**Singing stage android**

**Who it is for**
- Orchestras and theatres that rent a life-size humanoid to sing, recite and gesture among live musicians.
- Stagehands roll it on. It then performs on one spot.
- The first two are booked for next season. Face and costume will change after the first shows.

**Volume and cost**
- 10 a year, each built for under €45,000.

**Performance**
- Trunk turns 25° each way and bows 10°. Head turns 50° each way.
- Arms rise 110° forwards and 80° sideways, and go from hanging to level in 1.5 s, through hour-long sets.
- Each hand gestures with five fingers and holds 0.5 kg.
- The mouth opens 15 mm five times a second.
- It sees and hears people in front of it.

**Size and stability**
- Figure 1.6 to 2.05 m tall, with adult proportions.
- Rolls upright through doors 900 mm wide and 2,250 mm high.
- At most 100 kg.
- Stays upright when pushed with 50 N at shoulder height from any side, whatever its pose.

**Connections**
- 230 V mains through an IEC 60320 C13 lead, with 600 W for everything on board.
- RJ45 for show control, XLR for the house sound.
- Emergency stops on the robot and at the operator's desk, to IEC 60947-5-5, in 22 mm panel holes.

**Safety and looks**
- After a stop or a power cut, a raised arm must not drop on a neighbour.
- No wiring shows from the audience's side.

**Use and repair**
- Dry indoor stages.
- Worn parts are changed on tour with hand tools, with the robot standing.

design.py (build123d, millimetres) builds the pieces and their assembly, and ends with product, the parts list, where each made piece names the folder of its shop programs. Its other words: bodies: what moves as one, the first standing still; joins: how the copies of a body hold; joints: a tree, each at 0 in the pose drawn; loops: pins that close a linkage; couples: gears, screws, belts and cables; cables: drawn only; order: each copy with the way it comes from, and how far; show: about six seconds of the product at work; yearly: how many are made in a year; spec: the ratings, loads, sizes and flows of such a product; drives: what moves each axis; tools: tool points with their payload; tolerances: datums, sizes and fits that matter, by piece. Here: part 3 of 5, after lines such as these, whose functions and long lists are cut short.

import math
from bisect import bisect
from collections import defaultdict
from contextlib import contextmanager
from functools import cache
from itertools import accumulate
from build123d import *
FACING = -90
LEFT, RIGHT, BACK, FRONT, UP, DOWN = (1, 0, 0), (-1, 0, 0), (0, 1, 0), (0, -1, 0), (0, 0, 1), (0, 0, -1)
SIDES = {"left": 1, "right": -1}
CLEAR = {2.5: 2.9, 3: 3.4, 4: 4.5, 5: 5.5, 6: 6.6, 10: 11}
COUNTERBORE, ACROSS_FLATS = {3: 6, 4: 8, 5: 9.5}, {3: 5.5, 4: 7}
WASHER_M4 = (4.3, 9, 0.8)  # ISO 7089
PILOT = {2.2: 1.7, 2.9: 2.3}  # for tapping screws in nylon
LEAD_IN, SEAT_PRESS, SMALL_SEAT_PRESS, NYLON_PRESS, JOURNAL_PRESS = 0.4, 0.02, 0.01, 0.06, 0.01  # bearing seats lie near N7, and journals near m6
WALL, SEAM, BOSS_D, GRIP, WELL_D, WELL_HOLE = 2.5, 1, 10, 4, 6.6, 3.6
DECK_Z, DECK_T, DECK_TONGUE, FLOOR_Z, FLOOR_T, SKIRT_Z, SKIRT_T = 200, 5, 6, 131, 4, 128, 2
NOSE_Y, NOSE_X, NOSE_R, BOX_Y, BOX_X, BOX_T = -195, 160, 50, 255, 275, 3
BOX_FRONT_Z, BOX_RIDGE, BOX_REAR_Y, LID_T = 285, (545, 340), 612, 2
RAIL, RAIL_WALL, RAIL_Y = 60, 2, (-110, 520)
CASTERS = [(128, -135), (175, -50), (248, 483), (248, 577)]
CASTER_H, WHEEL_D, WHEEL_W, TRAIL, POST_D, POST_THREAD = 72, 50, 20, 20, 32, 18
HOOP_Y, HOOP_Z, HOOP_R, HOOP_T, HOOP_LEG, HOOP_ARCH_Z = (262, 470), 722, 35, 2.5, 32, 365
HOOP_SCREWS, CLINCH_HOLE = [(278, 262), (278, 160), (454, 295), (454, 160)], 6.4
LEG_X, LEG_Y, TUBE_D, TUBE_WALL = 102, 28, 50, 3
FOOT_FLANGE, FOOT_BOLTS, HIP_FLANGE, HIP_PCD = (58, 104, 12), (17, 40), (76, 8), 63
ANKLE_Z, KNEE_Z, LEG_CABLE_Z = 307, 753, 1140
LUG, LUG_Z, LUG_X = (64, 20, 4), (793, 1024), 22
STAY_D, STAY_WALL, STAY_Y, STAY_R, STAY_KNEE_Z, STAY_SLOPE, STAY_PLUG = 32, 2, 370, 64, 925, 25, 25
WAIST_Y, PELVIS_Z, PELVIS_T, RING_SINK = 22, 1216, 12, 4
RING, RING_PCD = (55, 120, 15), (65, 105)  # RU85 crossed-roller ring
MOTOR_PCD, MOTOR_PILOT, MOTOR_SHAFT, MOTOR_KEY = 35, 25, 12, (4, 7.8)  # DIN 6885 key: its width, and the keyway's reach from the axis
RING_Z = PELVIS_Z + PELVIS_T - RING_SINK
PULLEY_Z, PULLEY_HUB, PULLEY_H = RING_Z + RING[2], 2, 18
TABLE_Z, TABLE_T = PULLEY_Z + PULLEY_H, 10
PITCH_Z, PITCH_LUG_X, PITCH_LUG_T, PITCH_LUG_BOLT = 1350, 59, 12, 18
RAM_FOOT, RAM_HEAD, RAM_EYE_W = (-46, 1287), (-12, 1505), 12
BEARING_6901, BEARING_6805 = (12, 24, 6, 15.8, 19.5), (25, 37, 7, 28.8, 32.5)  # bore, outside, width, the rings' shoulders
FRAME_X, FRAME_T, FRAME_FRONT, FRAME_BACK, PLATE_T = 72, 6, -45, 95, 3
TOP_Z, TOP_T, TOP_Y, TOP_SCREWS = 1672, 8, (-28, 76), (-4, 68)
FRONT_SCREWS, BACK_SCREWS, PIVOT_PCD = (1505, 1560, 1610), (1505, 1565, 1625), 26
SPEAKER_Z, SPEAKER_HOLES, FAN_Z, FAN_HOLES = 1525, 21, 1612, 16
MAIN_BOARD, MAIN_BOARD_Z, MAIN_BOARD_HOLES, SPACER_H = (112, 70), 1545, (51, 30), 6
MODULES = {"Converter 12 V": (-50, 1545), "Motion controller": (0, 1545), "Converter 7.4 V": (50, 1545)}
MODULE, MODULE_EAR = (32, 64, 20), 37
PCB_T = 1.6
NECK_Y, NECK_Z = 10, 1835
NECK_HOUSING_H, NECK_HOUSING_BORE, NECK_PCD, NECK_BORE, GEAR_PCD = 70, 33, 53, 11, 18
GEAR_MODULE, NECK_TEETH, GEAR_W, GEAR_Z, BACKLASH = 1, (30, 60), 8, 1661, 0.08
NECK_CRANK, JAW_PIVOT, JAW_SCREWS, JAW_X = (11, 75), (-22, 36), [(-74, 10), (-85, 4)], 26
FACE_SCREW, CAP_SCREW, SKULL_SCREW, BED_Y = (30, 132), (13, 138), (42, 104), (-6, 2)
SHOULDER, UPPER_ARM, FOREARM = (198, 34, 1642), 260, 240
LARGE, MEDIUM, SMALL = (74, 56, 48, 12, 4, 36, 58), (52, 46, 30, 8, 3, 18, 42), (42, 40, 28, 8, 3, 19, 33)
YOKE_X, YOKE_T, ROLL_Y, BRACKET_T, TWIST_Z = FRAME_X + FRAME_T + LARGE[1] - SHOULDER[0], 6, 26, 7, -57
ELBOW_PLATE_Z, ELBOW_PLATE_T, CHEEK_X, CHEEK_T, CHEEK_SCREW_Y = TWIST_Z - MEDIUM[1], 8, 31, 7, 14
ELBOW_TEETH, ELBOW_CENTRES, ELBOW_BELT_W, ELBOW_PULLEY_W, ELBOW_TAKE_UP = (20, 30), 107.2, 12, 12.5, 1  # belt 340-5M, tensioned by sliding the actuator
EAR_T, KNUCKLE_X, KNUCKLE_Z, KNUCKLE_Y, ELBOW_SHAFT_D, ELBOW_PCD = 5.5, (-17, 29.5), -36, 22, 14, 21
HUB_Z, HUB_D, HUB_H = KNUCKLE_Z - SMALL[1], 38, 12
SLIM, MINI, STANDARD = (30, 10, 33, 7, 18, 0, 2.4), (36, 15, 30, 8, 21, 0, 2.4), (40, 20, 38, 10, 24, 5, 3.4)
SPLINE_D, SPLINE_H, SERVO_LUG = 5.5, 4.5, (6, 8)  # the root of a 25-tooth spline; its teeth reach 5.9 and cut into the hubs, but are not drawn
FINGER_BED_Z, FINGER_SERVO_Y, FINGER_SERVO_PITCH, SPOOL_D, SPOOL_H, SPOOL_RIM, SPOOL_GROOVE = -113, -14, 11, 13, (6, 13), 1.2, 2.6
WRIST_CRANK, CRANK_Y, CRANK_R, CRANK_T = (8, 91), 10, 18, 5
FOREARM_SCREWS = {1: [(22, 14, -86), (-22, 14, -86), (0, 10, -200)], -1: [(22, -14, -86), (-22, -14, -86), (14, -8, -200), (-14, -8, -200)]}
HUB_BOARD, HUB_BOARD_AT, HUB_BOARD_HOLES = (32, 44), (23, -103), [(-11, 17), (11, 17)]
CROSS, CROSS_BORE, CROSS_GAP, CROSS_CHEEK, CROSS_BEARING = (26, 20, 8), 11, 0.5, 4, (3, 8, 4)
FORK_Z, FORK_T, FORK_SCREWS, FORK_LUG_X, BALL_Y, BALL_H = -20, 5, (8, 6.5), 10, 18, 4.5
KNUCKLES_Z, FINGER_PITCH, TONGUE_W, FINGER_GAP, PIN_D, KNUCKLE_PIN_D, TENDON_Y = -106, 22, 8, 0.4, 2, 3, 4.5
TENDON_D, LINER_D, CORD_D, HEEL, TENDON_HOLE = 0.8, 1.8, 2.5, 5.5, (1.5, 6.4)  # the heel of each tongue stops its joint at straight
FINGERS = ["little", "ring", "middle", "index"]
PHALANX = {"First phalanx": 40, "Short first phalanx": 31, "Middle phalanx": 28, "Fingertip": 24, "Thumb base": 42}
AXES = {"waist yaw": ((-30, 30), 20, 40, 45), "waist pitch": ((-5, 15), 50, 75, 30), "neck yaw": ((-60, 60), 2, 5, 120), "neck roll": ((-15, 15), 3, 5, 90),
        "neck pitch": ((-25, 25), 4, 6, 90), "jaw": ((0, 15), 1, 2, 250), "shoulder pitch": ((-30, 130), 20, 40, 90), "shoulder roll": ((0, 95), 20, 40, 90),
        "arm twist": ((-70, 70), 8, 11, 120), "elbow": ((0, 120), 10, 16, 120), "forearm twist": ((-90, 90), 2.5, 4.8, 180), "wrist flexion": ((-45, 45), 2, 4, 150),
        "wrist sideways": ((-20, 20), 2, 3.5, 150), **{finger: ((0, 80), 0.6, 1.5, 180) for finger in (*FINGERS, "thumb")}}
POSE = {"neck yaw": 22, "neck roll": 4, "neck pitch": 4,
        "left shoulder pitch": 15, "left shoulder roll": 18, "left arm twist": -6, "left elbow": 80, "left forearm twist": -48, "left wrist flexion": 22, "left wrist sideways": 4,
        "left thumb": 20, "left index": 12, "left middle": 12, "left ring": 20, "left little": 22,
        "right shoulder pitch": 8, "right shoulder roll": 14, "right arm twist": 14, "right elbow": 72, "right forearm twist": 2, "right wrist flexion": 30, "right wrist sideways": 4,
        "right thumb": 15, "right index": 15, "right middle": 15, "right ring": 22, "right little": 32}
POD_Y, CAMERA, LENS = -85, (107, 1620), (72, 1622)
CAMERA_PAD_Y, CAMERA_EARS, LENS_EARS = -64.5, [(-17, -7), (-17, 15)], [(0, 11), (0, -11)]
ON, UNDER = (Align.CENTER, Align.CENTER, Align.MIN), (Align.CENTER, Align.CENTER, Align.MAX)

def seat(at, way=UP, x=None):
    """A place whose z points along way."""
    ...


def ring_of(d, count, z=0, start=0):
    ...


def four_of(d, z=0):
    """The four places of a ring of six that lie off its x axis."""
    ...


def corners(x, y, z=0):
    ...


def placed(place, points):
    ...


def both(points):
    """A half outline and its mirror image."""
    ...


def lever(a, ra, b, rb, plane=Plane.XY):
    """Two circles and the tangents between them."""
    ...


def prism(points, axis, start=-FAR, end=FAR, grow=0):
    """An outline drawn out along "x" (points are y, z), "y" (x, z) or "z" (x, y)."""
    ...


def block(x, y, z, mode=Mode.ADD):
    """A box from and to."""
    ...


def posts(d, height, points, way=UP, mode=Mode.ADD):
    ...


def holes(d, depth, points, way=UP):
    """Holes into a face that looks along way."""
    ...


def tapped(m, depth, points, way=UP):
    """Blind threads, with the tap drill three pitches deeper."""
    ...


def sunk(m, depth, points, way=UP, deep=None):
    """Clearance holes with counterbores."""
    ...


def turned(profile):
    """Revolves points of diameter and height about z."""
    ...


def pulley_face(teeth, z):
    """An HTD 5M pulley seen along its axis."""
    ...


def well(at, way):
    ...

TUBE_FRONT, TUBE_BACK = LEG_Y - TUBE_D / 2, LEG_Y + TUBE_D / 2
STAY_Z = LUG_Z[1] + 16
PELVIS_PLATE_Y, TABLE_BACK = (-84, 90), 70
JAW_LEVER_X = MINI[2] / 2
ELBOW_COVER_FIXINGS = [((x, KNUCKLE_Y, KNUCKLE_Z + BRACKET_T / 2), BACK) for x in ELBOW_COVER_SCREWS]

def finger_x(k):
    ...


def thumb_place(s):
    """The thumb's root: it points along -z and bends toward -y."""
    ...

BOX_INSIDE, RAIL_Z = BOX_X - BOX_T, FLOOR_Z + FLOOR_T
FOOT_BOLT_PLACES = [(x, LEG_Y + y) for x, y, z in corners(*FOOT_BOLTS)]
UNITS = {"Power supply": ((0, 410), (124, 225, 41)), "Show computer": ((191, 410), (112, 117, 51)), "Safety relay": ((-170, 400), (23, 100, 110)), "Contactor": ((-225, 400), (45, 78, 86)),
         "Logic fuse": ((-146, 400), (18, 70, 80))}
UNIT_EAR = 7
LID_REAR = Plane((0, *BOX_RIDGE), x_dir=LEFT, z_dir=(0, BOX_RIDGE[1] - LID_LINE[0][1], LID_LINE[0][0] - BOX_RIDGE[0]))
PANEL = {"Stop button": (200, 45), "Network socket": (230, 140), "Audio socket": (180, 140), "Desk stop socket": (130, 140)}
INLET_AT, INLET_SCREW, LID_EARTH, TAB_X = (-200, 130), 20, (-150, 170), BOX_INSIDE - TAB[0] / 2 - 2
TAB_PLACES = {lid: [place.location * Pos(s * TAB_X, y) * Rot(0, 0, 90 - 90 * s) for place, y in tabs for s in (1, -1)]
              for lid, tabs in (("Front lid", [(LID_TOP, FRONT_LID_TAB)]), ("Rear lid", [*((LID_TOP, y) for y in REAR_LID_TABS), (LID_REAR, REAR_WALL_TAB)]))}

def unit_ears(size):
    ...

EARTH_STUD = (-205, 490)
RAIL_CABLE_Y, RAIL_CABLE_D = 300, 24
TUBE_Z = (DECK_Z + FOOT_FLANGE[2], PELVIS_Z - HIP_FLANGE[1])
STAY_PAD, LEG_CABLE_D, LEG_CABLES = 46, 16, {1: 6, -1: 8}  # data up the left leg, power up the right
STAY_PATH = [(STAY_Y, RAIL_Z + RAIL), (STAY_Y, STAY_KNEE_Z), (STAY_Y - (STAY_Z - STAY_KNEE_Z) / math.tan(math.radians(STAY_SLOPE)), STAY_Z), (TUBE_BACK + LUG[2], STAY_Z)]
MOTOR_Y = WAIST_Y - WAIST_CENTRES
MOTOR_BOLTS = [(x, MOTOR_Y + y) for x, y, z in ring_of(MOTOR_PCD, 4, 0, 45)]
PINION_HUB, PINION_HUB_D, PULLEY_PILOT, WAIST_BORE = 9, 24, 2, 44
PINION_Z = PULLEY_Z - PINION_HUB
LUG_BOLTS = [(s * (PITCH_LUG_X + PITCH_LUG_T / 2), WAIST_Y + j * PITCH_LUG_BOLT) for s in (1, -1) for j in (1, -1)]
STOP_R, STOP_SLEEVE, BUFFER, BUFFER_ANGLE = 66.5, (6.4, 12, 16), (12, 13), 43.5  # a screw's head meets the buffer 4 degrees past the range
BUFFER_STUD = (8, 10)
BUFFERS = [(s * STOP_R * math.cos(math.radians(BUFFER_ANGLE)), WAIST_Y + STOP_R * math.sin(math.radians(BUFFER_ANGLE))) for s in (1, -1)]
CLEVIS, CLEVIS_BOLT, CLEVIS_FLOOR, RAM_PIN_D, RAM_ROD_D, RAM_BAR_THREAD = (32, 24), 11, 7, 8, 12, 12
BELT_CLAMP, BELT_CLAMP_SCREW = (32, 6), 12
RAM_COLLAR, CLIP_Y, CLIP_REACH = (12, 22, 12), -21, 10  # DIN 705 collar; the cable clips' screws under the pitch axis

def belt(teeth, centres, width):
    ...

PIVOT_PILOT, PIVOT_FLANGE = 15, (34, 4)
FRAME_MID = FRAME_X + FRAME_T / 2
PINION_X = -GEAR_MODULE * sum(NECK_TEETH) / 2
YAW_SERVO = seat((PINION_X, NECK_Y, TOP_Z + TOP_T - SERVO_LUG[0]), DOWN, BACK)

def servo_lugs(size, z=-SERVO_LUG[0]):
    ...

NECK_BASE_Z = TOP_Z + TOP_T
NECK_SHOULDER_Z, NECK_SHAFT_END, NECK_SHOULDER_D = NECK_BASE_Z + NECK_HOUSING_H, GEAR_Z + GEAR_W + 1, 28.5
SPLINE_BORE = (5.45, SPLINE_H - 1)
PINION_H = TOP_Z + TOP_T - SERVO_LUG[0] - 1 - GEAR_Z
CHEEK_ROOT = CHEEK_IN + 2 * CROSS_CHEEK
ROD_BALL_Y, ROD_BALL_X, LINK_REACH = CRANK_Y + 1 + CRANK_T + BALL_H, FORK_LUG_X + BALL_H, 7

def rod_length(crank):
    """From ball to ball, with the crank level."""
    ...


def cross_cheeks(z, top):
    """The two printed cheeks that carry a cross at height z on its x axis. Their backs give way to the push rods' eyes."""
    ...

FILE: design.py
@cache
def make_elbow_pulley():
    with BuildPart() as pulley:
        extrude(pulley_face(ELBOW_TEETH[1], 0), ELBOW_PULLEY_W)
        holes(ELBOW_SHAFT_D + 0.05, ELBOW_PULLEY_W, [(0, 0, ELBOW_PULLEY_W)])
        sunk(3, ELBOW_PULLEY_W, ring_of(ELBOW_PCD + 1, 4, ELBOW_PULLEY_W, 45), deep=ELBOW_PULLEY_W - 7)
    return pulley.part


@cache
def make_elbow_belt():
    return belt(ELBOW_TEETH, ELBOW_CENTRES, ELBOW_BELT_W)


@cache
def make_elbow_knuckle():
    (x0, x1), r = KNUCKLE_X, 15
    with BuildPart() as knuckle:
        block(KNUCKLE_X, (-KNUCKLE_Y + 3, KNUCKLE_Y), (KNUCKLE_Z, KNUCKLE_Z + BRACKET_T))
        for x in (x0, x1 - EAR_T):
            add(prism([(-r, KNUCKLE_Z), (r, KNUCKLE_Z), (r, r, r - 0.5), (-r, r, r - 0.5)], "x", x, x + EAR_T))
        holes(ELBOW_SHAFT_D, x1 - x0, [(x1, 0, 0)], LEFT)
        holes(3, EAR_T, placed(seat((x0, 0, 0), RIGHT), ring_of(ELBOW_PCD + 1, 4, 0, 45)), RIGHT)
        holes(16, BRACKET_T, [(0, 0, KNUCKLE_Z)], DOWN)
        holes(CLEAR[3], BRACKET_T, four_of(SMALL[6], KNUCKLE_Z), DOWN)
        tapped(3, 7, [at for at, way in ELBOW_COVER_FIXINGS], BACK)
    return knuckle.part


@cache
def make_elbow_shaft():
    """Its shoulders hold both bearings against the cheeks' lips, with 0.2 of end play."""
    shoulder, end, journal = CHEEK_X - 0.1, CHEEK_X + BEARING_6901[2], BEARING_6901[0] + JOURNAL_PRESS
    half = [(0, end), (journal - 1, end), (journal, end - 0.5), (journal, shoulder), (ELBOW_SHAFT_D - 0.8, shoulder), (ELBOW_SHAFT_D + 0.03, shoulder - 1)]
    with BuildPart() as shaft:
        turned(half + [(d, -z) for d, z in reversed(half)])
    return shaft.part


HUB_SCREW = (HUB_D / 2 + GRIP, -7)


@cache
def make_forearm_hub():
    with BuildPart() as hub:
        turned([(SMALL[3] + 2, 0), (HUB_D, 0), (HUB_D, -HUB_H + 0.5), (HUB_D - 1, -HUB_H), (SMALL[3] + 2, -HUB_H)])
        sunk(3, HUB_H, four_of(SMALL[5], -HUB_H), DOWN, HUB_H - 4)
        for s in (1, -1):
            tapped(3, 7, [(s * HUB_D / 2, 0, HUB_SCREW[1])], (s, 0, 0))
    return hub.part


FINGER_SERVOS = [seat(((k - 2) * FINGER_SERVO_PITCH, FINGER_SERVO_Y, FINGER_BED_Z + way * (SLIM[0] / 2 - SLIM[3])), FRONT, (0, 0, -way)) for k, way in enumerate((-1, 1, -1, 1, -1))]
WRIST_SERVOS = [seat((s * WRIST_CRANK[0], CRANK_Y, WRIST_CRANK[1] - FOREARM), BACK, DOWN) for s in (1, -1)]
COMB_Z, COMB_Y, COMB_X = -137, -22.5, (-14, -7, 3, 7, 14)


@cache
def make_forearm_frame():
    top, socket = HUB_Z - 2, HUB_Z - HUB_H
    rails = both([(32, top), (32, -138), (24, -180), (CHEEK_ROOT, -206)])
    board_y, board_z = HUB_BOARD_AT
    with BuildPart() as frame:
        add(prism(rails, "y", -12, 8))
        block((-27.8, 27.8), (-20, BED_Y[0]), (socket - 4, -135), Mode.SUBTRACT)
        block((-27.8, 27.8), (BED_Y[1], 20), (socket - 4, -135), Mode.SUBTRACT)
        block((-16, 16), (BED_Y[1], 20), (-130, -184), Mode.SUBTRACT)
        block((-25, 25), (-20, -8), (-184, -210), Mode.SUBTRACT)
        block((-28, 28), (-14, 14), (top, socket - 4))
        posts(HUB_D + 6, top - socket + 4, [(0, 0, top)], DOWN)
        block((-8, 8), (0, 10), (-193, -206))
        block((-20, 20), (COMB_Y - 3, -10), (COMB_Z - 2, COMB_Z + 2))
        add(prism([(-32, 8), (-28, 8), (-28, board_y - 3), (28, board_y - 3), (28, 8), (32, 8), (32, board_y - 3), (29, board_y), (-29, board_y), (-32, board_y - 3)], "z", board_z - 22, board_z - 17))
        posts(7, 10, [(-x, board_y, board_z + z) for x, z in HUB_BOARD_HOLES], FRONT)
        cross_cheeks(-FOREARM, -206)
        holes(HUB_D + 0.3, top - socket, [(0, 0, top)])
        block((-5, 5), (-6, 30), (socket - 5, socket), Mode.SUBTRACT)
        block((-7.5, 7.5), (BED_Y[1], 30), (socket - 10, socket), Mode.SUBTRACT)  # for the hub board's plug
        block((-27.5, 27.5), (-20, 19.5), (FINGER_BED_Z - SLIM[0] / 2 - 0.3, FINGER_BED_Z + SLIM[0] / 2 + 0.3), Mode.SUBTRACT)
        block((-15.9, 15.9), (-21, 10), (WRIST_CRANK[1] - FOREARM + MINI[3] + 0.3, WRIST_CRANK[1] - FOREARM + MINI[3] - MINI[0] - 0.3), Mode.SUBTRACT)
        holes(2.4, 4, [(x, COMB_Y, COMB_Z + 2) for x in COMB_X])
        holes(PILOT[2.2], 7, [p for at in FINGER_SERVOS for p in placed(at, servo_lugs(SLIM, -SERVO_LUG[1]))], FRONT)
        holes(PILOT[2.2], 7, [p for at in WRIST_SERVOS for p in placed(at, servo_lugs(MINI, -SERVO_LUG[1]))] + [(-x, board_y, board_z + z) for x, z in HUB_BOARD_HOLES], BACK)
        for s in (1, -1):
            add(well((s * (HUB_SCREW[0] - GRIP), 0, HUB_Z + HUB_SCREW[1]), (s, 0, 0)), mode=Mode.SUBTRACT)
            holes(PILOT[2.9], 10.5, FOREARM_SCREWS[s], (0, s, 0))
    return frame.part


def spool(height):
    rim, levels = SPOOL_D + 3, [height - 2 * SPOOL_RIM - SPOOL_GROOVE, height - SPOOL_RIM - SPOOL_GROOVE, height - SPOOL_RIM]
    with BuildPart() as reel:
        turned([(0, 0), (10, 0), (10, levels[0]), (rim, levels[0]), (rim, levels[1]), (SPOOL_D, levels[1]), (SPOOL_D, levels[2]), (rim, levels[2]), (rim, height), (0, height)])
        holes(*SPLINE_BORE, [(0, 0, 0)], DOWN)
        sunk(3, height, [(0, 0, height)], deep=height - CRANK_T)
        holes(TENDON_HOLE[0], height, [(TENDON_HOLE[1], 0, height)])  # the tendon leaves the groove here, and is knotted
    return reel.part


@cache
def make_low_spool():
    return spool(SPOOL_H[0])


@cache
def make_high_spool():
    return spool(SPOOL_H[1])




def headed(d, length, head, socket):
    """The face that bears on the work is z = 0."""
    with BuildPart() as part:
        turned([(0, -length), (0.77 * d, -length), (d, -length + 0.12 * d), (d, 0), *head, (0, head[-1][1])])
        with BuildSketch(Plane.XY.offset(head[-1][1])):
            RegularPolygon(socket / 2, 6, major_radius=False)
        extrude(amount=-0.55 * head[-1][1], mode=Mode.SUBTRACT)
    return part.part


@cache
def make_cap_screw(m, length):
    """ISO 4762"""
    d, key = {2.5: (4.5, 2), 3: (5.5, 2.5), 4: (7, 3), 5: (8.5, 4), 6: (10, 5), 10: (16, 8)}[m]
    return headed(m, length, [(d, 0), (d, 0.9 * m), (0.9 * d, m)], key)


@cache
def make_button_screw(m, length):
    """ISO 7380"""
    d, key = {2.5: (4.7, 1.5), 3: (5.7, 2), 4: (7.6, 2.5), 5: (9.5, 3)}[m]
    return headed(m, length, [(d, 0), (d, 0.08 * m), (0.9 * d, 0.22 * m), (0.45 * d, 0.55 * m)], key)


@cache
def make_tapping_screw(m, length):
    """ISO 7049"""
    d, h = {2.2: (4.2, 1.8), 2.9: (5.5, 2.4)}[m]
    with BuildPart() as part:
        turned([(0, -length), (0.2 * m, -length), (m, 0.8 * m - length), (m, 0), (d, 0), (d, 0.58 * h), (0.66 * d, h), (0, h)])
        with Locations((0, 0, h)), PolarLocations(0, 2, 0, 180):
            Box(0.5 * d, 0.11 * d, h / 2, align=UNDER, mode=Mode.SUBTRACT)
    return part.part


@cache
def make_pin(d, length):
    """ISO 2338"""
    with BuildPart() as pin:
        turned([(0, 0), (0.8 * d, 0), (d, 0.1 * d), (d, length - 0.1 * d), (0.8 * d, length), (0, length)])
    return pin.part


@cache
def make_spring_pin(d, length):
    """ISO 8752, as it presses in its hole."""
    with BuildPart() as pin:
        turned([(0.6 * d, 0), (0.85 * d, 0), (d + 0.08, 0.2 * d), (d + 0.08, length - 0.2 * d), (0.85 * d, length), (0.6 * d, length)])
        block((-0.15, 0.15), (0, d), (0, length), Mode.SUBTRACT)
    return pin.part


@cache
def make_grommet(hole, panel):
    """The panel's outer face is z = 0."""
    with BuildPart() as grommet:
        turned([(hole - 5, 1.5), (hole + 4, 1.5), (hole + 4, 0), (hole, 0), (hole, -panel), (hole + 3, -panel), (hole, -panel - 1.5), (hole - 5, -panel - 1.5)])
    return grommet.part


@cache
def make_stop_buffer():
    m, length = BUFFER_STUD
    with BuildPart() as buffer:
        turned([(0, -length), (m, -length), (m, 0), (BUFFER[0], 0), (BUFFER[0], BUFFER[1] - 1), (BUFFER[0] - 2, BUFFER[1]), (0, BUFFER[1])])
    return buffer.part


@cache
def make_clinch_nut_m5():
    with BuildPart() as nut:
        turned([(5, -0.9), (CLINCH_HOLE, -0.9), (CLINCH_HOLE, 0), (8.7, 0), (8.7, 2), (5, 2)])
    return nut.part


@cache
def make_push_rod(m, length):
    """DIN 976 threaded rod"""
    with BuildPart() as push:
        Cylinder(m / 2, length, align=UNDER)
    return push.part


@cache
def make_set_screw(m, length):
    """ISO 4026"""
    with BuildPart() as part:
        turned([(0, -length), (0.77 * m, -length), (m, 0.12 * m - length), (m, 0), (0, 0)])
        with BuildSketch():
            RegularPolygon(m / 4, 6, major_radius=False)
        extrude(amount=-m / 2, mode=Mode.SUBTRACT)
    return part.part


@cache
def make_hexagon_bolt(m, length):
    """ISO 4017"""
    with BuildPart() as bolt:
        turned([(0, -length), (0.77 * m, -length), (m, 0.12 * m - length), (m, 0), (0, 0)])
        with BuildSketch():
            RegularPolygon(ACROSS_FLATS[m] / 2, 6, major_radius=False)
        extrude(amount=0.7 * m)
    return bolt.part


@cache
def make_lock_nut(m):
    """ISO 10511"""
    with BuildPart() as nut:
        with BuildSketch():
            RegularPolygon(ACROSS_FLATS[m] / 2, 6, major_radius=False)
        extrude(amount=0.8 * m)
        Cylinder(0.45 * ACROSS_FLATS[m], m + 1, align=ON)
        holes(m, m + 1, [(0, 0, m + 1)])
    return nut.part


@cache
def make_shaft_collar():
    with BuildPart() as collar:
        Cylinder(RAM_COLLAR[1] / 2, RAM_COLLAR[2])
        Cylinder(RAM_COLLAR[0] / 2, RAM_COLLAR[2], mode=Mode.SUBTRACT)
        holes(6, RAM_COLLAR[1] / 2, [(0, RAM_COLLAR[1] / 2, 0)], BACK)
    return collar.part


@cache
def make_cable_clip(d):
    """Its screw stands on the origin, and the cable runs along y."""
    with BuildPart() as clip:
        block((-5, CLIP_REACH), (-5, 5), (0, 2))
        posts(d + 2.4, 10, [(CLIP_REACH, -5, d / 2 + 1.3)], BACK)
        holes(d, 10, [(CLIP_REACH, 5, d / 2 + 1.3)], BACK)
        holes(CLEAR[3], 2, [(0, 0, 2)])
    return clip.part


@cache
def make_cable_bush(hole, length):
    """Its rim lies on z = 0, and its ribs press in the hole."""
    with BuildPart() as bush:
        turned([(hole - 3, 1), (hole + 1.2, 1), (hole + 1.2, 0), (hole + 0.4, 0), (hole + 0.4, 1 - length), (hole - 1, -length), (hole - 3, -length)])
    return bush.part


@cache
def make_ring(inside, outside, width):
    with BuildPart() as ring:
        turned([(inside, 0), (outside, 0), (outside, width), (inside, width)])
    return ring.part


def make_inner_ring(size):
    return make_ring(size[0], size[3], size[2])


def make_outer_ring(size):
    return make_ring(size[3] + 0.2, size[1], size[2])


@cache
def make_cross_bearing_inner():
    bore, outside, width = CROSS_BEARING
    with BuildPart() as ring:
        turned([(bore, -CROSS_GAP), (4.6, -CROSS_GAP), (4.6, width + 1.4), (bore, width + 1.4)])
    return ring.part


@cache
def make_cross_bearing_outer():
    bore, outside, width = CROSS_BEARING
    with BuildPart() as ring:
        turned([(4.8, 0), (outside, 0), (outside, width), (outside + 1.5, width), (outside + 1.5, width + 0.9), (4.8, width + 0.9)])
    return ring.part


@cache
def make_waist_ring_inner():
    with BuildPart() as ring:
        turned([(RING[0], 0), (86.8, 0), (86.8, RING[2]), (RING[0], RING[2])])
        holes(5, RING[2], ring_of(RING_PCD[0], 8, RING[2], 22.5))
    return ring.part


@cache
def make_waist_ring_outer():
    with BuildPart() as ring:
        turned([(87, 0), (RING[1], 0), (RING[1], RING[2]), (87, RING[2])])
        sunk(5, RING[2], ring_of(RING_PCD[1], 8, RING[2], 22.5), deep=5.4)
    return ring.part


def socket(size, s, x=0):
    """The floor of one of an actuator's two double sockets."""
    return x, s * (size[0] / 2 - 4), -round(2 * size[1] / 3)


@cache
def make_actuator_case(size):
    """The output flange's face is z = 0."""
    d, length, flange, bore, m, front, back = size
    with BuildPart() as case:
        turned([(bore + 3.2, -length), (d - 2, -length), (d, 1 - length), (d, -0.5 * length), (d - 1.5, -0.5 * length), (d - 1.5, -0.42 * length), (d, -0.42 * length), (d, -3.5), (d - 4, -1.5),
                (flange + 0.2, -1.5), (flange + 0.2, -9.2), (bore + 3.2, -9.2)])
        holes(m, 9, ring_of(back, 6, -length), DOWN)
        for s in (1, -1):
            x, y, z = socket(size, s)
            block((-6, 6), (y, s * d), (z - 3.5, z + 3.5), Mode.SUBTRACT)
    return case.part


@cache
def make_actuator_output(size):
    d, length, flange, bore, m, front, back = size
    with BuildPart() as output:
        turned([(bore, 0), (flange, 0), (flange, -9), (bore + 3, -9), (bore + 3, 0.5 - length), (bore, 0.5 - length)])
        holes(m, 8, ring_of(front, 6))
    return output.part


@cache
def make_gearmotor_case():
    with BuildPart() as case:
        turned([(MOTOR_SHAFT + 0.1, 2), (MOTOR_PILOT, 2), (MOTOR_PILOT, 0), (42, 0), (42, -44), (40, -44), (40, -78), (34, -78), (34, -86), (0, -86), (0, -10.2), (MOTOR_SHAFT + 0.1, -10.2)])
        holes(4, 10, ring_of(MOTOR_PCD, 4, 0, 45))
    return case.part


@cache
def make_gearmotor_shaft():
    """With its key."""
    width, reach = MOTOR_KEY
    with BuildPart() as shaft:
        turned([(0, -10), (MOTOR_SHAFT, -10), (MOTOR_SHAFT, 33.5), (MOTOR_SHAFT - 1, 34), (0, 34)])
        block((0, reach - 0.3), (-width / 2, width / 2), (14, 32))
    return shaft.part


RAM_LENGTH = math.dist(RAM_FOOT, RAM_HEAD)


@cache
def make_ram_case():
    """Its eye lies on the x axis, and it pushes along z."""
    with BuildPart() as case:
        turned([(0, 16), (34, 16), (34, 80), (28, 84), (28, 150), (12.1, 150), (12.1, 85), (0, 85)])
        extrude(lever((0, 0), 10, (0, 14), 9, Plane.YZ), RAM_EYE_W / 2, both=True)
        holes(RAM_PIN_D + 0.05, 20, [(10, 0, 0)], LEFT)
    return case.part


@cache
def make_ram_rod():
    with BuildPart() as push:
        posts(12, RAM_LENGTH - 126, [(0, 0, 110)])
        posts(10, 8, [(0, 0, RAM_LENGTH - 16)])
        posts(23, RAM_EYE_W, [(-RAM_EYE_W / 2, 0, RAM_LENGTH)], LEFT)
        holes(RAM_ROD_D + 0.05, 20, [(10, 0, RAM_LENGTH)], LEFT)
    return push.part


@cache
def make_servo_case(size):
    """The spline stands on the origin, and the case runs on along x."""
    length, width, height, spline, along, across, hole = size
    middle = length / 2 - spline
    with BuildPart() as case:
        block((-spline, length - spline), (-width / 2, width / 2), (-height, 0))
        fillet(case.edges().filter_by(Axis.Z), 1.5)
        block((middle - along - 3, middle + along + 3), (-width / 2 + 0.5, width / 2 - 0.5), (-SERVO_LUG[1], -SERVO_LUG[0]))
        holes(hole, 2, servo_lugs(size))
        holes(SPLINE_D + 0.1, 6.1, [(0, 0, 0)])
    return case.part


@cache
def make_servo_spline():
    with BuildPart() as spline:
        posts(SPLINE_D, SPLINE_H + 6, [(0, 0, -6)])
        holes(3, 7, [(0, 0, SPLINE_H)])
    return spline.part


@cache
def make_link_ball():
    with BuildPart() as ball:
        Sphere(3.5)
        Cylinder(1.9, 2 * BALL_H)
        holes(2.6, 2 * BALL_H, [(0, 0, BALL_H)])
    return ball.part


@cache
def make_link_eye():
    """Its shank points along x."""
    with BuildPart() as eye:
        Cylinder(5, 3.2)
        with Locations(seat((4, 0, 0), LEFT)):
            Cone(1.5, 2.5, 3, align=ON)
        posts(5, 8, [(7, 0, 0)], LEFT)
        Sphere(3.53, mode=Mode.SUBTRACT)
        holes(3, 8.5, [(15, 0, 0)], LEFT)
    return eye.part


WHEEL_Z = WHEEL_D / 2 - CASTER_H


@cache
def make_caster_fork():
    """An M10 stem on a swivel head, with the brake's pedal set."""
    half = WHEEL_W / 2 + 1
    with BuildPart() as fork:
        turned([(0, 15), (9, 15), (10, 14.5), (10, 0), (22, 0), (22, -4), (38, -6), (38, -15), (0, -15)])
        for x in (half, -half - 2):
            add(prism([(-16, -15), (TRAIL - 4, WHEEL_Z - 9, 6), (TRAIL + 10, WHEEL_Z - 4, 6), (TRAIL, -15)], "x", x, x + 2))
        posts(6, 2 * half + 8, [(-half - 4, TRAIL, WHEEL_Z)], LEFT)
        add(prism([(10, -14), (10, -17), (50, -19), (58, -15), (57, -13), (49, -16)], "x", -10, 10))
    return fork.part


@cache
def make_caster_wheel():
    half = WHEEL_W / 2
    with BuildPart() as wheel:
        turned([(6.1, -half), (14, -half), (16, 3 - half), (34, 3 - half), (36, -half), (WHEEL_D - 6, -half), (WHEEL_D, 3 - half),
                (WHEEL_D, half - 3), (WHEEL_D - 6, half), (36, half), (34, half - 3), (16, half - 3), (14, half), (6.1, half)])
    return wheel.part


@cache
def make_boxed_unit(size, ear, hole):
    """A cased unit with a terminal strip, and an ear at each end of y."""
    x, y, z = size
    with BuildPart() as unit:
        Box(x, y, z, align=ON)
        Box(min(x, 30), 2 * ear + 10, 2, align=ON)
        block((3 - x / 2, x / 2 - 3), (y / 2 - 9, y / 2), (z * 0.6, z), Mode.SUBTRACT)
        holes(hole, 2, [(0, s * ear, 2) for s in (1, -1)])
    return unit.part


def make_floor_unit(name):
    size = UNITS[name][1]
    return make_boxed_unit(size, size[1] / 2 + UNIT_EAR, CLEAR[4])


def make_module():
    return make_boxed_unit(MODULE, MODULE_EAR, CLEAR[3])


@cache
def make_stop_button():
    """For a 22 mm panel hole, IEC 60947-5-5."""
    with BuildPart() as button:
        turned([(0, -46), (20, -46), (20, -14), (22, -14), (22, 0), (30, 0), (30, 10), (20, 10), (20, 18), (40, 18), (40, 26), (30, 31), (0, 32)])
    return button.part


@cache
def make_panel_socket():
    """For a 22 mm panel hole."""
    with BuildPart() as jack:
        turned([(0, -30), (20, -30), (20, -14), (22, -14), (22, 0), (28, 0), (27, 3), (0, 3)])
        block((-6, 6), (-5, 5), (-12, 3), Mode.SUBTRACT)
    return jack.part


@cache
def make_panel_nut():
    with BuildPart() as nut:
        with BuildSketch():
            RegularPolygon(13.5, 6, major_radius=False)
            Circle(11, mode=Mode.SUBTRACT)
        extrude(amount=5)
    return nut.part


@cache
def make_earth_lug():
    with BuildPart() as lug:
        extrude(lever((0, 0), 4.5, (0, 12), 2.5), 1, dir=UP)
        posts(4, 9, [(0, 7, 2.2)], BACK)
        holes(4.3, 1, [(0, 0, 1)])
    return lug.part


@cache
def make_mains_inlet():
    """IEC 60320 C14, with switch and fuse."""
    with BuildPart() as inlet:
        Box(50, 56, 3, align=ON)
        Box(26, 46, 26, align=UNDER)
        block((-12, 12), (2, 20), (-13, 3), Mode.SUBTRACT)
        block((-9, 9), (-21, -9), (3, 7))
        holes(CLEAR[3], 3, [(s * INLET_SCREW, 0, 3) for s in (1, -1)])
    return inlet.part


@cache
def make_fan():
    with BuildPart() as fan:
        with BuildSketch():
            RectangleRounded(40, 40, 3)
            Circle(18.5, mode=Mode.SUBTRACT)
            Circle(9)
            with PolarLocations(14, 7):
                Rectangle(11, 2)
        extrude(amount=10)
        holes(CLEAR[3], 10, corners(FAN_HOLES, FAN_HOLES, 10))
    return fan.part


@cache
def make_loudspeaker():
    with BuildPart() as speaker:
        with BuildSketch():
            RectangleRounded(50, 50, 4)
        extrude(amount=3)
        turned([(0, 0), (44, 0), (44, 34), (40, 34), (14, 26), (0, 29)])
        holes(CLEAR[3], 3, corners(SPEAKER_HOLES, SPEAKER_HOLES, 3))
    return speaker.part


@cache
def make_depth_camera():
    with BuildPart() as camera:
        Box(20, 84, 20, align=UNDER)
        holes(7, 1, [(0, y, 0) for y in (-28, 0, 28)])
        for x, y in CAMERA_EARS:
            block((x - 3.5, 0), (y - 3.5, y + 3.5), (-20, -18))
        holes(2.4, 2, [(*p, -18) for p in CAMERA_EARS])
    return camera.part


@cache
def make_wide_camera():
    back = POD_Y - CAMERA_PAD_Y
    with BuildPart() as camera:
        turned([(0, back - 2), (14.6, back - 2), (14.6, 0), (11, 0), (9, -1.5), (0, -1)])
        block((-4, 4), (LENS_EARS[1][1] - 3, LENS_EARS[0][1] + 3), (back - 2, back))
        holes(2.4, 2, [(*p, back) for p in LENS_EARS])
    return camera.part

@cache
def make_board_spacer():
    with BuildPart() as spacer:
        with BuildSketch():
            RegularPolygon(2.5, 6, major_radius=False)
        extrude(amount=SPACER_H)
        holes(3, 5, [(0, 0, SPACER_H)])
        posts(3, PLATE_T, [(0, 0, 0)], DOWN)
    return spacer.part



FRAMES, JOINTS, LOOPS, COUPLES, DRIVES, TOOLS = {"base": Rot(0, 0, FACING)}, [], [], [], [], []


def point(link, at):
    return [round(v, 3) for v in (FRAMES[link] * Pos(at)).position]


def heading(link, way):
    return [round(v, 5) for v in ((FRAMES[link] * Pos(Vector(way).normalized())).position - FRAMES[link].position)]


def hinge(name, on, moves, place, axis, angle=None, span=None, keep=False):
    """Hangs a body on another. Its own frame starts at the joint, or with keep stays that of the body it hangs on."""
    place = place if isinstance(place, Location) else Pos(place)
    angle = POSE.get(name, 0) if angle is None else angle
    axis_name = name.removeprefix("left ").removeprefix("right ")
    span = AXES[axis_name][0] if axis_name in AXES else span
    FRAMES[moves] = FRAMES[on] * place * Location((0, 0, 0), axis, angle)
    JOINTS.append({"name": name, "type": "hinge", "on": on, "moves": moves, "at": point(moves, (0, 0, 0)), "axis": heading(moves, axis), **({"range": [v - angle for v in span]} if span else {})})
    if keep:
        FRAMES[moves] *= place.inverse()


hinge("waist yaw", "base", "waist", (0, WAIST_Y, PULLEY_Z), UP, keep=True)
hinge("waist pitch", "waist", "torso", (0, WAIST_Y, PITCH_Z), LEFT, keep=True)
hinge("neck yaw", "torso", "neck", (0, NECK_Y, NECK_Z), UP)
hinge("neck roll", "neck", "neck cross", (0, 0, 0), BACK)
hinge("neck pitch", "neck cross", "head", (0, 0, 0), LEFT)
hinge("jaw", "head", "jaw", (JAW_LEVER_X, *JAW_PIVOT), LEFT, keep=True)
SEGMENTS = {}
for side, s in SIDES.items():
    hinge(f"{side} shoulder pitch", "torso", f"{side} yoke", (s * SHOULDER[0], *SHOULDER[1:]), RIGHT)
    hinge(f"{side} shoulder roll", f"{side} yoke", f"{side} shoulder", (0, 0, 0), (0, -s, 0))
    hinge(f"{side} arm twist", f"{side} shoulder", f"{side} upper arm", (0, 0, ELBOW_PLATE_Z), (0, 0, s), keep=True)
    hinge(f"{side} elbow", f"{side} upper arm", f"{side} knuckle", (0, 0, -UPPER_ARM), RIGHT)
    hinge(f"{side} forearm twist", f"{side} knuckle", f"{side} forearm", (0, 0, HUB_Z), (0, 0, s), keep=True)
    hinge(f"{side} wrist flexion", f"{side} forearm", f"{side} wrist cross", (0, 0, -FOREARM), RIGHT)
    hinge(f"{side} wrist sideways", f"{side} wrist cross", f"{side} hand", (0, 0, 0), (0, -s, 0))
    for k, finger in enumerate([*FINGERS, "thumb"]):
        name = f"{side} {finger}"
        SEGMENTS[name] = [{"little": "Short first phalanx", "thumb": "Thumb base"}.get(finger, "First phalanx"), "Middle phalanx", "Fingertip"]
        hinge(name, f"{side} hand", f"{name} 1", thumb_place(s) if finger == "thumb" else (s * finger_x(k), 0, KNUCKLES_Z), RIGHT)
        for n, joint in enumerate(("middle joint", "end joint"), 1):
            hinge(f"{name} {joint}", f"{name} {n}", f"{name} {n + 1}", (0, 0, -PHALANX[SEGMENTS[name][n - 1]]), RIGHT, POSE[name], AXES[finger][0])


# ---------------------------------------------------------------- where each copy goes, in the order of assembly

PLACES, BODIES, JOINS, STEPS = defaultdict(list), defaultdict(list), [], [[]]


def copy(piece, link, place=Location()):
    """Lists one more copy of a piece on a body, and gives its name."""
    PLACES[piece].append(FRAMES[link] * (place if isinstance(place, Location) else Pos(place)))
    BODIES[link].append(name := f"{piece}-{len(PLACES[piece])}")
    return name


def step(names, link=None, way=None, travel=60, **more):
    STEPS[-1].append({"put": list(names), **({"from": heading(link, way), "travel": travel} if way else {}), **more})
    return names[0] if len(names) == 1 else names


def put(piece, link, place=Location(), way=None, travel=60, **more):
    return step([copy(piece, link, place)], link, way, travel, **more)


def screw(piece, link, points, way, travel=30):
    """Screws whose heads bear at the points, driven from way."""
    return step([copy(piece, link, seat(p, way)) for p in points], link, way, travel)


def join(how, a, *others):
    JOINS.extend([a, b, how] for b in others)


@contextmanager
def aside(name, link, way, travel=60, **more):
    """What is put meanwhile is built on the bench, and then goes on as one."""
    STEPS.append([])
    yield
    steps = STEPS.pop()
    STEPS[-1].append({"group": name, "steps": steps})
    step(["@" + name], link, way, travel, **more)


LOCKED, SHELL_SCREW = ", thread lock", "Cap screw M3x8"


def cap(m, length, lock=True):
    return f"Cap screw M{m}x{length}" + LOCKED * lock


def button(m, length, lock=False):
    return f"Button screw M{m}x{length}" + LOCKED * lock


def tapping(m, length):
    return f"Tapping screw {m}x{length}"


def sideways(s, at):
    """A place that looks to the left (1) or right (-1), with its y up."""
    return seat(at, (s, 0, 0), (0, s, 0))


def facing(place, way=UP):
    return (place * Pos(way)).position - place.position


def screw_at(piece, link, place, points, way=UP, travel=30):
    return screw(piece, link, placed(place, points), facing(place, way), travel)


def route(link, *moves):
    """Straight moves of way and length, from the piece's place outward."""
    return [[round(v * length, 2) for v in heading(link, way)] for way, length in moves]


def fasten(link, fixings, place=Location(), piece=SHELL_SCREW):
    """The screws in a shell's wells."""
    for way in dict.fromkeys(way for at, way in fixings):
        screw_at(piece, link, place, [Vector(at) + Vector(way) * GRIP for at, w in fixings if w == way], way, 120)


def cover(piece, link, way, fixings, place=Location(), lying=Location(), screws=SHELL_SCREW, travel=150):
    name = put(piece, link, place * lying.inverse(), way, travel)
    fasten(link, fixings, place, screws)
    return name


def unit(fixed, moving, link, way, travel=60):
    """The two parts of a bought unit, each as piece, body and place."""
    return step([copy(*fixed), copy(*moving)], link, way, travel)


def bearing(kind, housing, shaft, link, place, way):
    """Pressed into a housing and onto a shaft, each as copy and body; the place is in the frame of link."""
    rings = unit(*((f"{kind} {ring} ring", body, FRAMES[body].inverse() * FRAMES[link] * place) for ring, (name, body) in (("outer", housing), ("inner", shaft))), link, way, 30)
    for ring, (name, body) in zip(rings, (housing, shaft)):
        if name:
            join("press", ring, name)
    return rings


def drive(joint, by, **more):
    span, rated, peak, speed = AXES[joint.removeprefix("left ").removeprefix("right ")]
    DRIVES.append({"joint": joint, "by": by, "rated": rated, "peak": peak, "speed": speed, **more})


def actuator(kind, link, output_link, at, way, x, output_place, side):
    return unit((f"{kind} case", link, seat(at, way, x)), (f"{kind} output", output_link, output_place), link, side, 80)


def servo(kind, size, link, moves, place, turned_place, screws, side):
    """It goes in from the side of its spline (1) or of its case (-1), and is screwed on from there."""
    parts = unit((f"{kind} case", link, place), (f"{kind} spline", moves, turned_place), link, facing(place, (0, 0, side)))
    screw_at(screws, link, place, servo_lugs(size, -SERVO_LUG[side < 0]), (0, 0, side))
    return parts


def horn(piece, link, place, spline):
    """A crank, lever or spool on a servo's spline."""
    name = put(piece, link, place, facing(place), 20)
    join("press", name, spline)  # splined, and drawn on by its screw
    screw_at(cap(3, 6), link, place, [(0, 0, CRANK_T)])
    return name


def cross_bearings(housing, link, cross_link, inside, axis, length):
    for s in (1, -1):
        place = seat(Vector(axis) * (s * inside), Vector(axis) * s)
        rings = unit(("Flanged bearing outer ring", link, FRAMES[link].inverse() * FRAMES[cross_link] * place), ("Flanged bearing inner ring", cross_link, place), cross_link, facing(place), 20)
        join("press", rings[0], housing)
        screw_at(button(3, length, True), cross_link, place, [(0, 0, CROSS_BEARING[2] + 1.4)])


def crank_servos(name, kind, size, link, places, fork_link, crank, screws):
    """Two servos whose cranks stand at the angles that their rods ask for."""
    units = []
    for s, place in zip((1, -1), places):
        body, start = f"{name} crank {len(units) + 1}", seat(place.position, BACK, (s, 0, 0))
        ball = Vector(point(fork_link, (s * ROD_BALL_X, BALL_Y, 0)))
        miss = lambda angle: ((FRAMES[link] * start * Rot(0, 0, angle) * Pos(CRANK_R, 0, ROD_BALL_Y - CRANK_Y)).position - ball).length - rod_length(crank)
        hinge(body, link, body, start, UP, root(miss, -70, 70))
        units.append(servo(kind, size, link, body, place, Location(), screws, 1))
        horn("Crank", body, Pos(0, 0, 1), units[-1][1])
    return units


def root(f, low, high):
    for _ in range(24):
        middle = (low + high) / 2
        low, high = (middle, high) if f(low) * f(middle) > 0 else (low, middle)
    return low


def push_rods(name, length, fork_link):
    for k, s in enumerate((1, -1), 1):
        crank, body = f"{name} crank {k}", f"{name} rod {k}"
        balls = [(crank, Pos(CRANK_R, 0, ROD_BALL_Y - CRANK_Y)), (fork_link, sideways(s, (s * ROD_BALL_X, BALL_Y, 0)))]
        ends = [FRAMES[on] * at for on, at in balls]
        along = (ends[1].position - ends[0].position).normalized()
        FRAMES[body] = Location()
        JOINTS.append({"name": body, "type": "ball", "on": crank, "moves": body, "at": point(body, ends[0].position), "axis": heading(body, along), "range": [-90, 90]})  # it swings freely about its screw, but only 30 degrees across it
        LOOPS.append({"between": [body, fork_link], "type": "ball", "at": point(body, ends[1].position)})
        with aside(body, fork_link, (s, 1, 0), 40):
            put(f"Push rod M3x{length - 2 * LINK_REACH}", body, seat(ends[0].position + along * LINK_REACH, -along))
            for (on, at), end, way in zip(balls, ends, (along, -along)):
                unit(("Link eye", body, seat(end.position, way.cross(facing(end)).cross(way), way)), ("Link ball", on, at), body, -way, 20)
        for on, at in balls:
            screw_at(cap(2.5, 14), on, at, [(0, 0, BALL_H)])


def fit_platform():
    """One weldment, with the supply and the computer in its box."""
    floor = put("Floor", "base", (0, 0, FLOOR_Z))
    rails = [put("Rail", "base", (s * LEG_X, 0, RAIL_Z), UP) for s in (1, -1)]
    skirt = put("Skirt", "base", (0, 0, SKIRT_Z), FRONT, 100)
    deck = put("Deck", "base", (0, 0, DECK_Z - DECK_T), UP)
    join("weld", floor, *rails, skirt, put("Tray", "base", way=DOWN))
    join("weld", deck, *rails, skirt)
    for s in (1, -1):
        wall = put("Box side", "base", sideways(1, (s * (BOX_X - BOX_T / 2) - BOX_T / 2, 0, 0)), (s, 0, 0))
        join("weld", wall, floor, deck, *(put("Lid tab", "base", at * Pos(0, 0, -LID_T), (-s, 0, 0)) for tabs in TAB_PLACES.values() for at in tabs if at.position.X * s > 0))
        join("weld", floor, *(put("Caster post", "base", (s * x, y, CASTER_H), DOWN) for x, y in CASTERS))
    step([copy(piece, "base", (s * LEG_X, y, z)) for s in (1, -1) for piece, y, z in (("Grommet 24x7", LEG_Y, DECK_Z), ("Grommet 24x2", RAIL_CABLE_Y, RAIL_Z + RAIL))], "base", UP, 20)
    for k, (x, y) in enumerate(((s * x, y) for s in (1, -1) for x, y in CASTERS), 1):
        hinge(f"wheel {k}", "base", f"wheel {k}", sideways(1, (x, y + TRAIL, WHEEL_D / 2)), UP)
        unit(("Caster fork", "base", (x, y, CASTER_H)), ("Caster wheel", f"wheel {k}"), "base", DOWN, 20)
    for name, ((x, y), size) in UNITS.items():
        put(name, "base", (x, y, RAIL_Z), UP, 250)
        screw(cap(4, 6, False), "base", [(x + u, y + v, RAIL_Z + 2) for u, v in unit_ears(size)], UP)
    put("Earth lug", "base", (*EARTH_STUD, RAIL_Z), UP)
    screw(cap(4, 6, False), "base", [(*EARTH_STUD, RAIL_Z + 1)], UP)
    with aside("hoop", "base", UP, 250):
        join("press", put("Hoop", "base"), *(put("Clinch nut M5", "base", sideways(-s, (s * (BOX_INSIDE - HOOP_T), *p)), (-s, 0, 0), 20) for s in (1, -1) for p in HOOP_SCREWS))
    for s in (1, -1):
        screw(button(5, 8), "base", [(s * BOX_X, *p) for p in HOOP_SCREWS], (s, 0, 0))


def fit_lids():
    put("Front lid", "base", path=route("base", (UP, 20), (FRONT, 125), (LEFT, 600)))
    outward, inlet, earth = LID_REAR.z_dir, LID_REAR.location * Pos(INLET_AT), LID_REAR.location * Pos(LID_EARTH)
    with aside("rear lid", "base", None, path=route("base", (UP, 45), (BACK, 300))):
        put("Rear lid", "base")
        for name, at in PANEL.items():
            put(name, "base", LID_REAR.location * Pos(at), outward)
            put("Panel nut", "base", LID_REAR.location * Pos(*at, -LID_T - 5), -outward)
        put("Mains inlet", "base", inlet, outward)
        screw_at(button(3, 10), "base", inlet, [(s * INLET_SCREW, 0, 3) for s in (1, -1)])
        screw_at("Lock nut M3", "base", inlet, [(s * INLET_SCREW, 0, -LID_T) for s in (1, -1)], DOWN)
        screw_at(button(4, 10), "base", earth, [(0, 0, 0)])
        put("Earth lug", "base", earth * Pos(0, 0, -LID_T) * Rot(180, 0, 0), -outward, 20)
        screw_at("Lock nut M4", "base", earth, [(0, 0, -LID_T - 1)], DOWN)
    for tabs in TAB_PLACES.values():
        for pair in zip(tabs[::2], tabs[1::2]):
            screw(button(4, 8), "base", [at.position for at in pair], facing(pair[0]))


def fit_leg(side, s):
    """A weldment with its stay."""
    leg = Pos(s * LEG_X, 0, 0)
    with aside(f"{side} leg", "base", UP, 600):
        tube = put("Leg tube", "base", leg * Pos(0, LEG_Y))
        join("weld", tube, put("Foot flange", "base", leg * Pos(0, LEG_Y, DECK_Z), DOWN), put("Hip flange", "base", leg * Pos(0, LEG_Y, TUBE_Z[1]), UP),
             *(put("Shell lug", "base", leg * seat((0, TUBE_FRONT, z), FRONT, LEFT), FRONT) for z in LUG_Z), pad := put("Stay pad", "base", leg * seat((0, TUBE_BACK, STAY_Z), BACK, LEFT), BACK))
        join("weld", put("Stay", "base", leg, BACK), pad, put("Stay plug", "base", leg * Pos(0, *STAY_PATH[0]), DOWN))
        put("Grommet 16x5.5", "base", leg * sideways(-s, (-s * TUBE_D / 2, LEG_Y, LEG_CABLE_Z)), (-s, 0, 0), 20)
    screw_at(cap(10, 20), "base", leg, [(*p, RAIL_Z + RAIL - RAIL_WALL) for p in (*FOOT_BOLT_PLACES, (0, STAY_Y))], DOWN, 140)


def fit_waist():
    put("Pelvis plate", "base", (0, 0, PELVIS_Z), UP)
    screw(cap(6, 20), "base", [p for s in (1, -1) for p in placed(Pos(s * LEG_X, LEG_Y), ring_of(HIP_PCD, 4, PELVIS_Z + PELVIS_T, 45))], UP)
    hinge("waist motor", "base", "waist motor", (0, MOTOR_Y, PELVIS_Z), UP)
    drive("waist yaw", motor := unit(("Gearmotor case", "base", (0, MOTOR_Y, PELVIS_Z)), ("Gearmotor shaft", "waist motor"), "base", DOWN))
    screw("Washer M4", "base", [(*p, PELVIS_Z + PELVIS_T) for p in MOTOR_BOLTS], UP)
    screw("Hexagon bolt M4x20" + LOCKED, "base", [(*p, PELVIS_Z + PELVIS_T + WASHER_M4[2]) for p in MOTOR_BOLTS], UP)  # a spanner reaches them under the belt
    pinion = put("Waist pinion", "waist motor", (0, 0, PINION_Z - PELVIS_Z), UP)
    screw("Set screw M4x6" + LOCKED, "waist motor", [(0, -PINION_HUB_D / 2, PINION_Z + PINION_HUB / 2 - PELVIS_Z)], FRONT)
    yaw_axis = Pos(0, WAIST_Y)
    unit(("Waist bearing outer ring", "base", yaw_axis * Pos(0, 0, RING_Z)), ("Waist bearing inner ring", "waist", yaw_axis * Pos(0, 0, RING_Z)), "base", UP)
    screw_at(cap(5, 16), "base", yaw_axis, ring_of(RING_PCD[1], 8, PULLEY_Z - 5.4, 22.5))
    screw("Stop buffer", "base", [(*p, PELVIS_Z + PELVIS_T) for p in BUFFERS], UP)
    pulley = put("Waist pulley", "waist", yaw_axis * Pos(0, 0, PULLEY_Z), UP)
    COUPLES.append({"follows": "waist motor", "drive": "waist yaw", "between": [pinion, pulley], "belt": put("Waist belt", "base", seat((0, WAIST_Y, PULLEY_Z + PULLEY_HUB + 0.25), UP, FRONT), UP)})
    lug_places = {s: sideways(s, (s * (PITCH_LUG_X + PITCH_LUG_T), WAIST_Y, PITCH_Z)) for s in (1, -1)}
    with aside("turntable", "waist", UP):
        put("Turntable", "waist", (0, 0, TABLE_Z))
        screw("Stop sleeve", "waist", [(s * STOP_R, WAIST_Y, TABLE_Z) for s in (1, -1)], DOWN)
        screw(cap(6, 25), "waist", [(s * STOP_R, WAIST_Y, TABLE_Z - STOP_SLEEVE[2]) for s in (1, -1)], DOWN)
        lugs = {s: put("Pitch lug", "waist", place, UP) for s, place in lug_places.items()}
        put("Ram clevis", "waist", (0, RAM_FOOT[0], TABLE_Z + TABLE_T), UP)
        screw(cap(5, 16), "waist", [(*p, TABLE_Z + 5.2) for p in (*LUG_BOLTS, *((s * CLEVIS_BOLT, RAM_FOOT[0]) for s in (1, -1)))], DOWN)
        pivot_rings = {s: bearing("Bearing 6901", (lugs[s], "waist"), (None, "torso"), "waist", place * Pos(0, 0, -BEARING_6901[2]), (s, 0, 0))[1] for s, place in lug_places.items()}
    screw_at(cap(5, 40), "waist", yaw_axis, ring_of(RING_PCD[0], 8, TABLE_Z + TABLE_T, 22.5), travel=50)
    put("Belt clamp", "waist", yaw_axis * Pos(0, 0, TABLE_Z), BACK, 30)
    screw(cap(3, 12), "waist", [(s * BELT_CLAMP_SCREW, TABLE_BACK + BELT_CLAMP[1], TABLE_Z + TABLE_T / 2) for s in (1, -1)], BACK)
    for s, d in LEG_CABLES.items():
        put(f"Cable clip {d}", "waist", place := seat((s * PITCH_LUG_X, WAIST_Y, PITCH_Z + CLIP_Y), (-s, 0, 0), BACK), (-s, 0, 0), 20)
        screw_at(cap(3, 10), "waist", place, [(0, 0, 2)])
    hinge("ram pivot", "waist", "ram case", seat((0, *RAM_FOOT), Vector(0, *RAM_HEAD) - Vector(0, *RAM_FOOT), LEFT), LEFT)
    FRAMES["ram rod"] = FRAMES["ram case"]
    stroke = [math.dist((0, *RAM_FOOT), (Pos(0, WAIST_Y, PITCH_Z) * Rot(a, 0, 0) * Pos(0, RAM_HEAD[0] - WAIST_Y, RAM_HEAD[1] - PITCH_Z)).position) - RAM_LENGTH for a in AXES["waist pitch"][0]]
    JOINTS.append({"name": "ram", "type": "slide", "on": "ram case", "moves": "ram rod", "at": point("ram case", (0, 0, 150)), "axis": heading("ram case", UP), "range": sorted(round(v, 1) for v in stroke)})
    LOOPS.append({"between": ["ram rod", "torso"], "at": point("torso", (0, *RAM_HEAD)), "axis": heading("torso", LEFT)})
    drive("waist pitch", unit(("Ram case", "ram case"), ("Ram rod", "ram rod"), "ram case", UP), brake=True)
    put("Pin 8x32", "waist", sideways(1, (-CLEVIS[0] / 2, *RAM_FOOT)), LEFT)
    screw("Set screw M4x6" + LOCKED, "waist", [(CLEVIS_BOLT, RAM_FOOT[0] - RAM_PIN_D / 2 - 6, RAM_FOOT[1])], FRONT)
    put("Ram bar", "torso", sideways(1, (0, *RAM_HEAD)), LEFT, 100)
    for s in (1, -1):
        put("Shaft collar", "torso", place := sideways(s, (s * (RAM_EYE_W + RAM_COLLAR[2] + 0.6) / 2, *RAM_HEAD)), (s, 0, 0), 80)
        screw_at("Set screw M6x6" + LOCKED, "torso", place, [(0, RAM_ROD_D / 2 + 6, 0)], BACK)
    return pivot_rings


def fit_torso(pivot_rings):
    front, rear = seat((0, FRAME_FRONT, 0), FRONT, LEFT), seat((0, FRAME_BACK, 0), BACK, RIGHT)
    with aside("torso frame", "torso", UP, 200):
        put("Top plate", "torso", (0, 0, TOP_Z))
        with aside("neck column", "torso", UP):
            housing = put("Neck housing", "torso", (0, NECK_Y, NECK_BASE_Z))
            rings = [bearing("Bearing 6805", (housing, "torso"), (None, "neck"), "torso", Pos(0, NECK_Y, z), way)[1] for z, way in ((NECK_BASE_Z, DOWN), (NECK_SHOULDER_Z - BEARING_6805[2], UP))]
            join("press", put("Neck shaft", "neck", (0, 0, NECK_SHOULDER_Z - NECK_Z), UP, 100), *rings)
        screw_at(cap(3, 12), "torso", Pos(0, NECK_Y, NECK_BASE_Z), ring_of(NECK_PCD, 4, 6, 45))
        gear = put("Neck gear", "neck", (0, 0, GEAR_Z - NECK_Z), DOWN)
        screw(cap(3, 16), "neck", ring_of(GEAR_PCD, 4, GEAR_Z - NECK_Z, 45), DOWN)
        join("press", put("Cable bush 11x9", "neck", seat((0, 0, GEAR_Z - NECK_Z), DOWN), DOWN, 20), gear)
        ratio = -NECK_TEETH[1] / NECK_TEETH[0]
        hinge("neck pinion", "torso", "neck pinion", (PINION_X, NECK_Y, GEAR_Z), UP, 180 / NECK_TEETH[0] + ratio * POSE["neck yaw"])
        drive("neck yaw", parts := servo("Neck servo", STANDARD, "torso", "neck pinion", YAW_SERVO, seat((0, 0, PINION_H + 1), DOWN), cap(3, 10), -1))
        join("press", pinion := put("Neck pinion", "neck pinion", way=DOWN), parts[1])  # splined, and drawn on by its screw
        screw(cap(3, 6), "neck pinion", [(0, 0, PINION_H - CRANK_T)], DOWN)
        COUPLES.append({"follows": "neck pinion", "drive": "neck yaw", "ratio": ratio, "between": [pinion, gear]})
        for side, s in SIDES.items():
            with aside(f"{side} side", "torso", (s, 0, 0)):
                put("Side plate", "torso", sideways(1, (s * FRAME_MID - FRAME_T / 2, 0, 0)))
                drive(f"{side} shoulder pitch", actuator("Shoulder actuator", "torso", f"{side} yoke", (s * (SHOULDER[0] + YOKE_X), *SHOULDER[1:]), (s, 0, 0), BACK, seat((s * YOKE_X, 0, 0), (s, 0, 0), BACK), (s, 0, 0)), brake=True)
                screw_at(cap(4, 12), "torso", sideways(-s, (s * FRAME_X, *SHOULDER[1:])), ring_of(LARGE[6], 6))
            screw(cap(4, 12), "torso", [(s * (FRAME_X + FRAME_T), y, TOP_Z + TOP_T / 2) for y in TOP_SCREWS], (s, 0, 0))
        with aside("back plate", "torso", BACK):
            put("Back plate", "torso", rear)
            for name, (x, z) in MODULES.items():
                put(name, "torso", place := seat((x, FRAME_BACK, z), FRONT, LEFT), FRONT)
                screw_at(cap(3, 5), "torso", place, [(0, j * MODULE_EAR, 2) for j in (1, -1)])
            screw_at("Board spacer", "torso", place := rear * Pos(0, MAIN_BOARD_Z, PLATE_T), corners(*MAIN_BOARD_HOLES))
            put("Distribution board", "torso", place * Pos(0, 0, SPACER_H), BACK)
            screw_at(button(3, 6), "torso", place, corners(*MAIN_BOARD_HOLES, SPACER_H + PCB_T))
            put("Fan", "torso", place := rear * Pos(0, FAN_Z, PLATE_T), BACK)
            screw_at(cap(3, 14), "torso", place, corners(FAN_HOLES, FAN_HOLES, 10))
        screw_at(cap(3, 10), "torso", rear, [(s * FRAME_MID, z, PLATE_T) for s in (1, -1) for z in BACK_SCREWS])
    for s in (1, -1):
        join("press", put("Pivot pin", "torso", place := sideways(s, (s * (FRAME_X + FRAME_T), WAIST_Y, PITCH_Z)), (s, 0, 0)), pivot_rings[s])
        screw_at(cap(4, 10), "torso", place, ring_of(PIVOT_PCD, 3, PIVOT_FLANGE[1], 90))
        screw(cap(5, 16), "torso", [(s * (FRAME_X + FRAME_T), *RAM_HEAD)], (s, 0, 0))
    put("Front plate", "torso", front, FRONT)
    screw_at(cap(3, 10), "torso", front, [(s * FRAME_MID, z, PLATE_T) for s in (1, -1) for z in FRONT_SCREWS])
    put("Loudspeaker", "torso", place := front * Pos(0, SPEAKER_Z, PLATE_T), FRONT)
    screw_at(cap(3, 6), "torso", place, corners(SPEAKER_HOLES, SPEAKER_HOLES, 3))
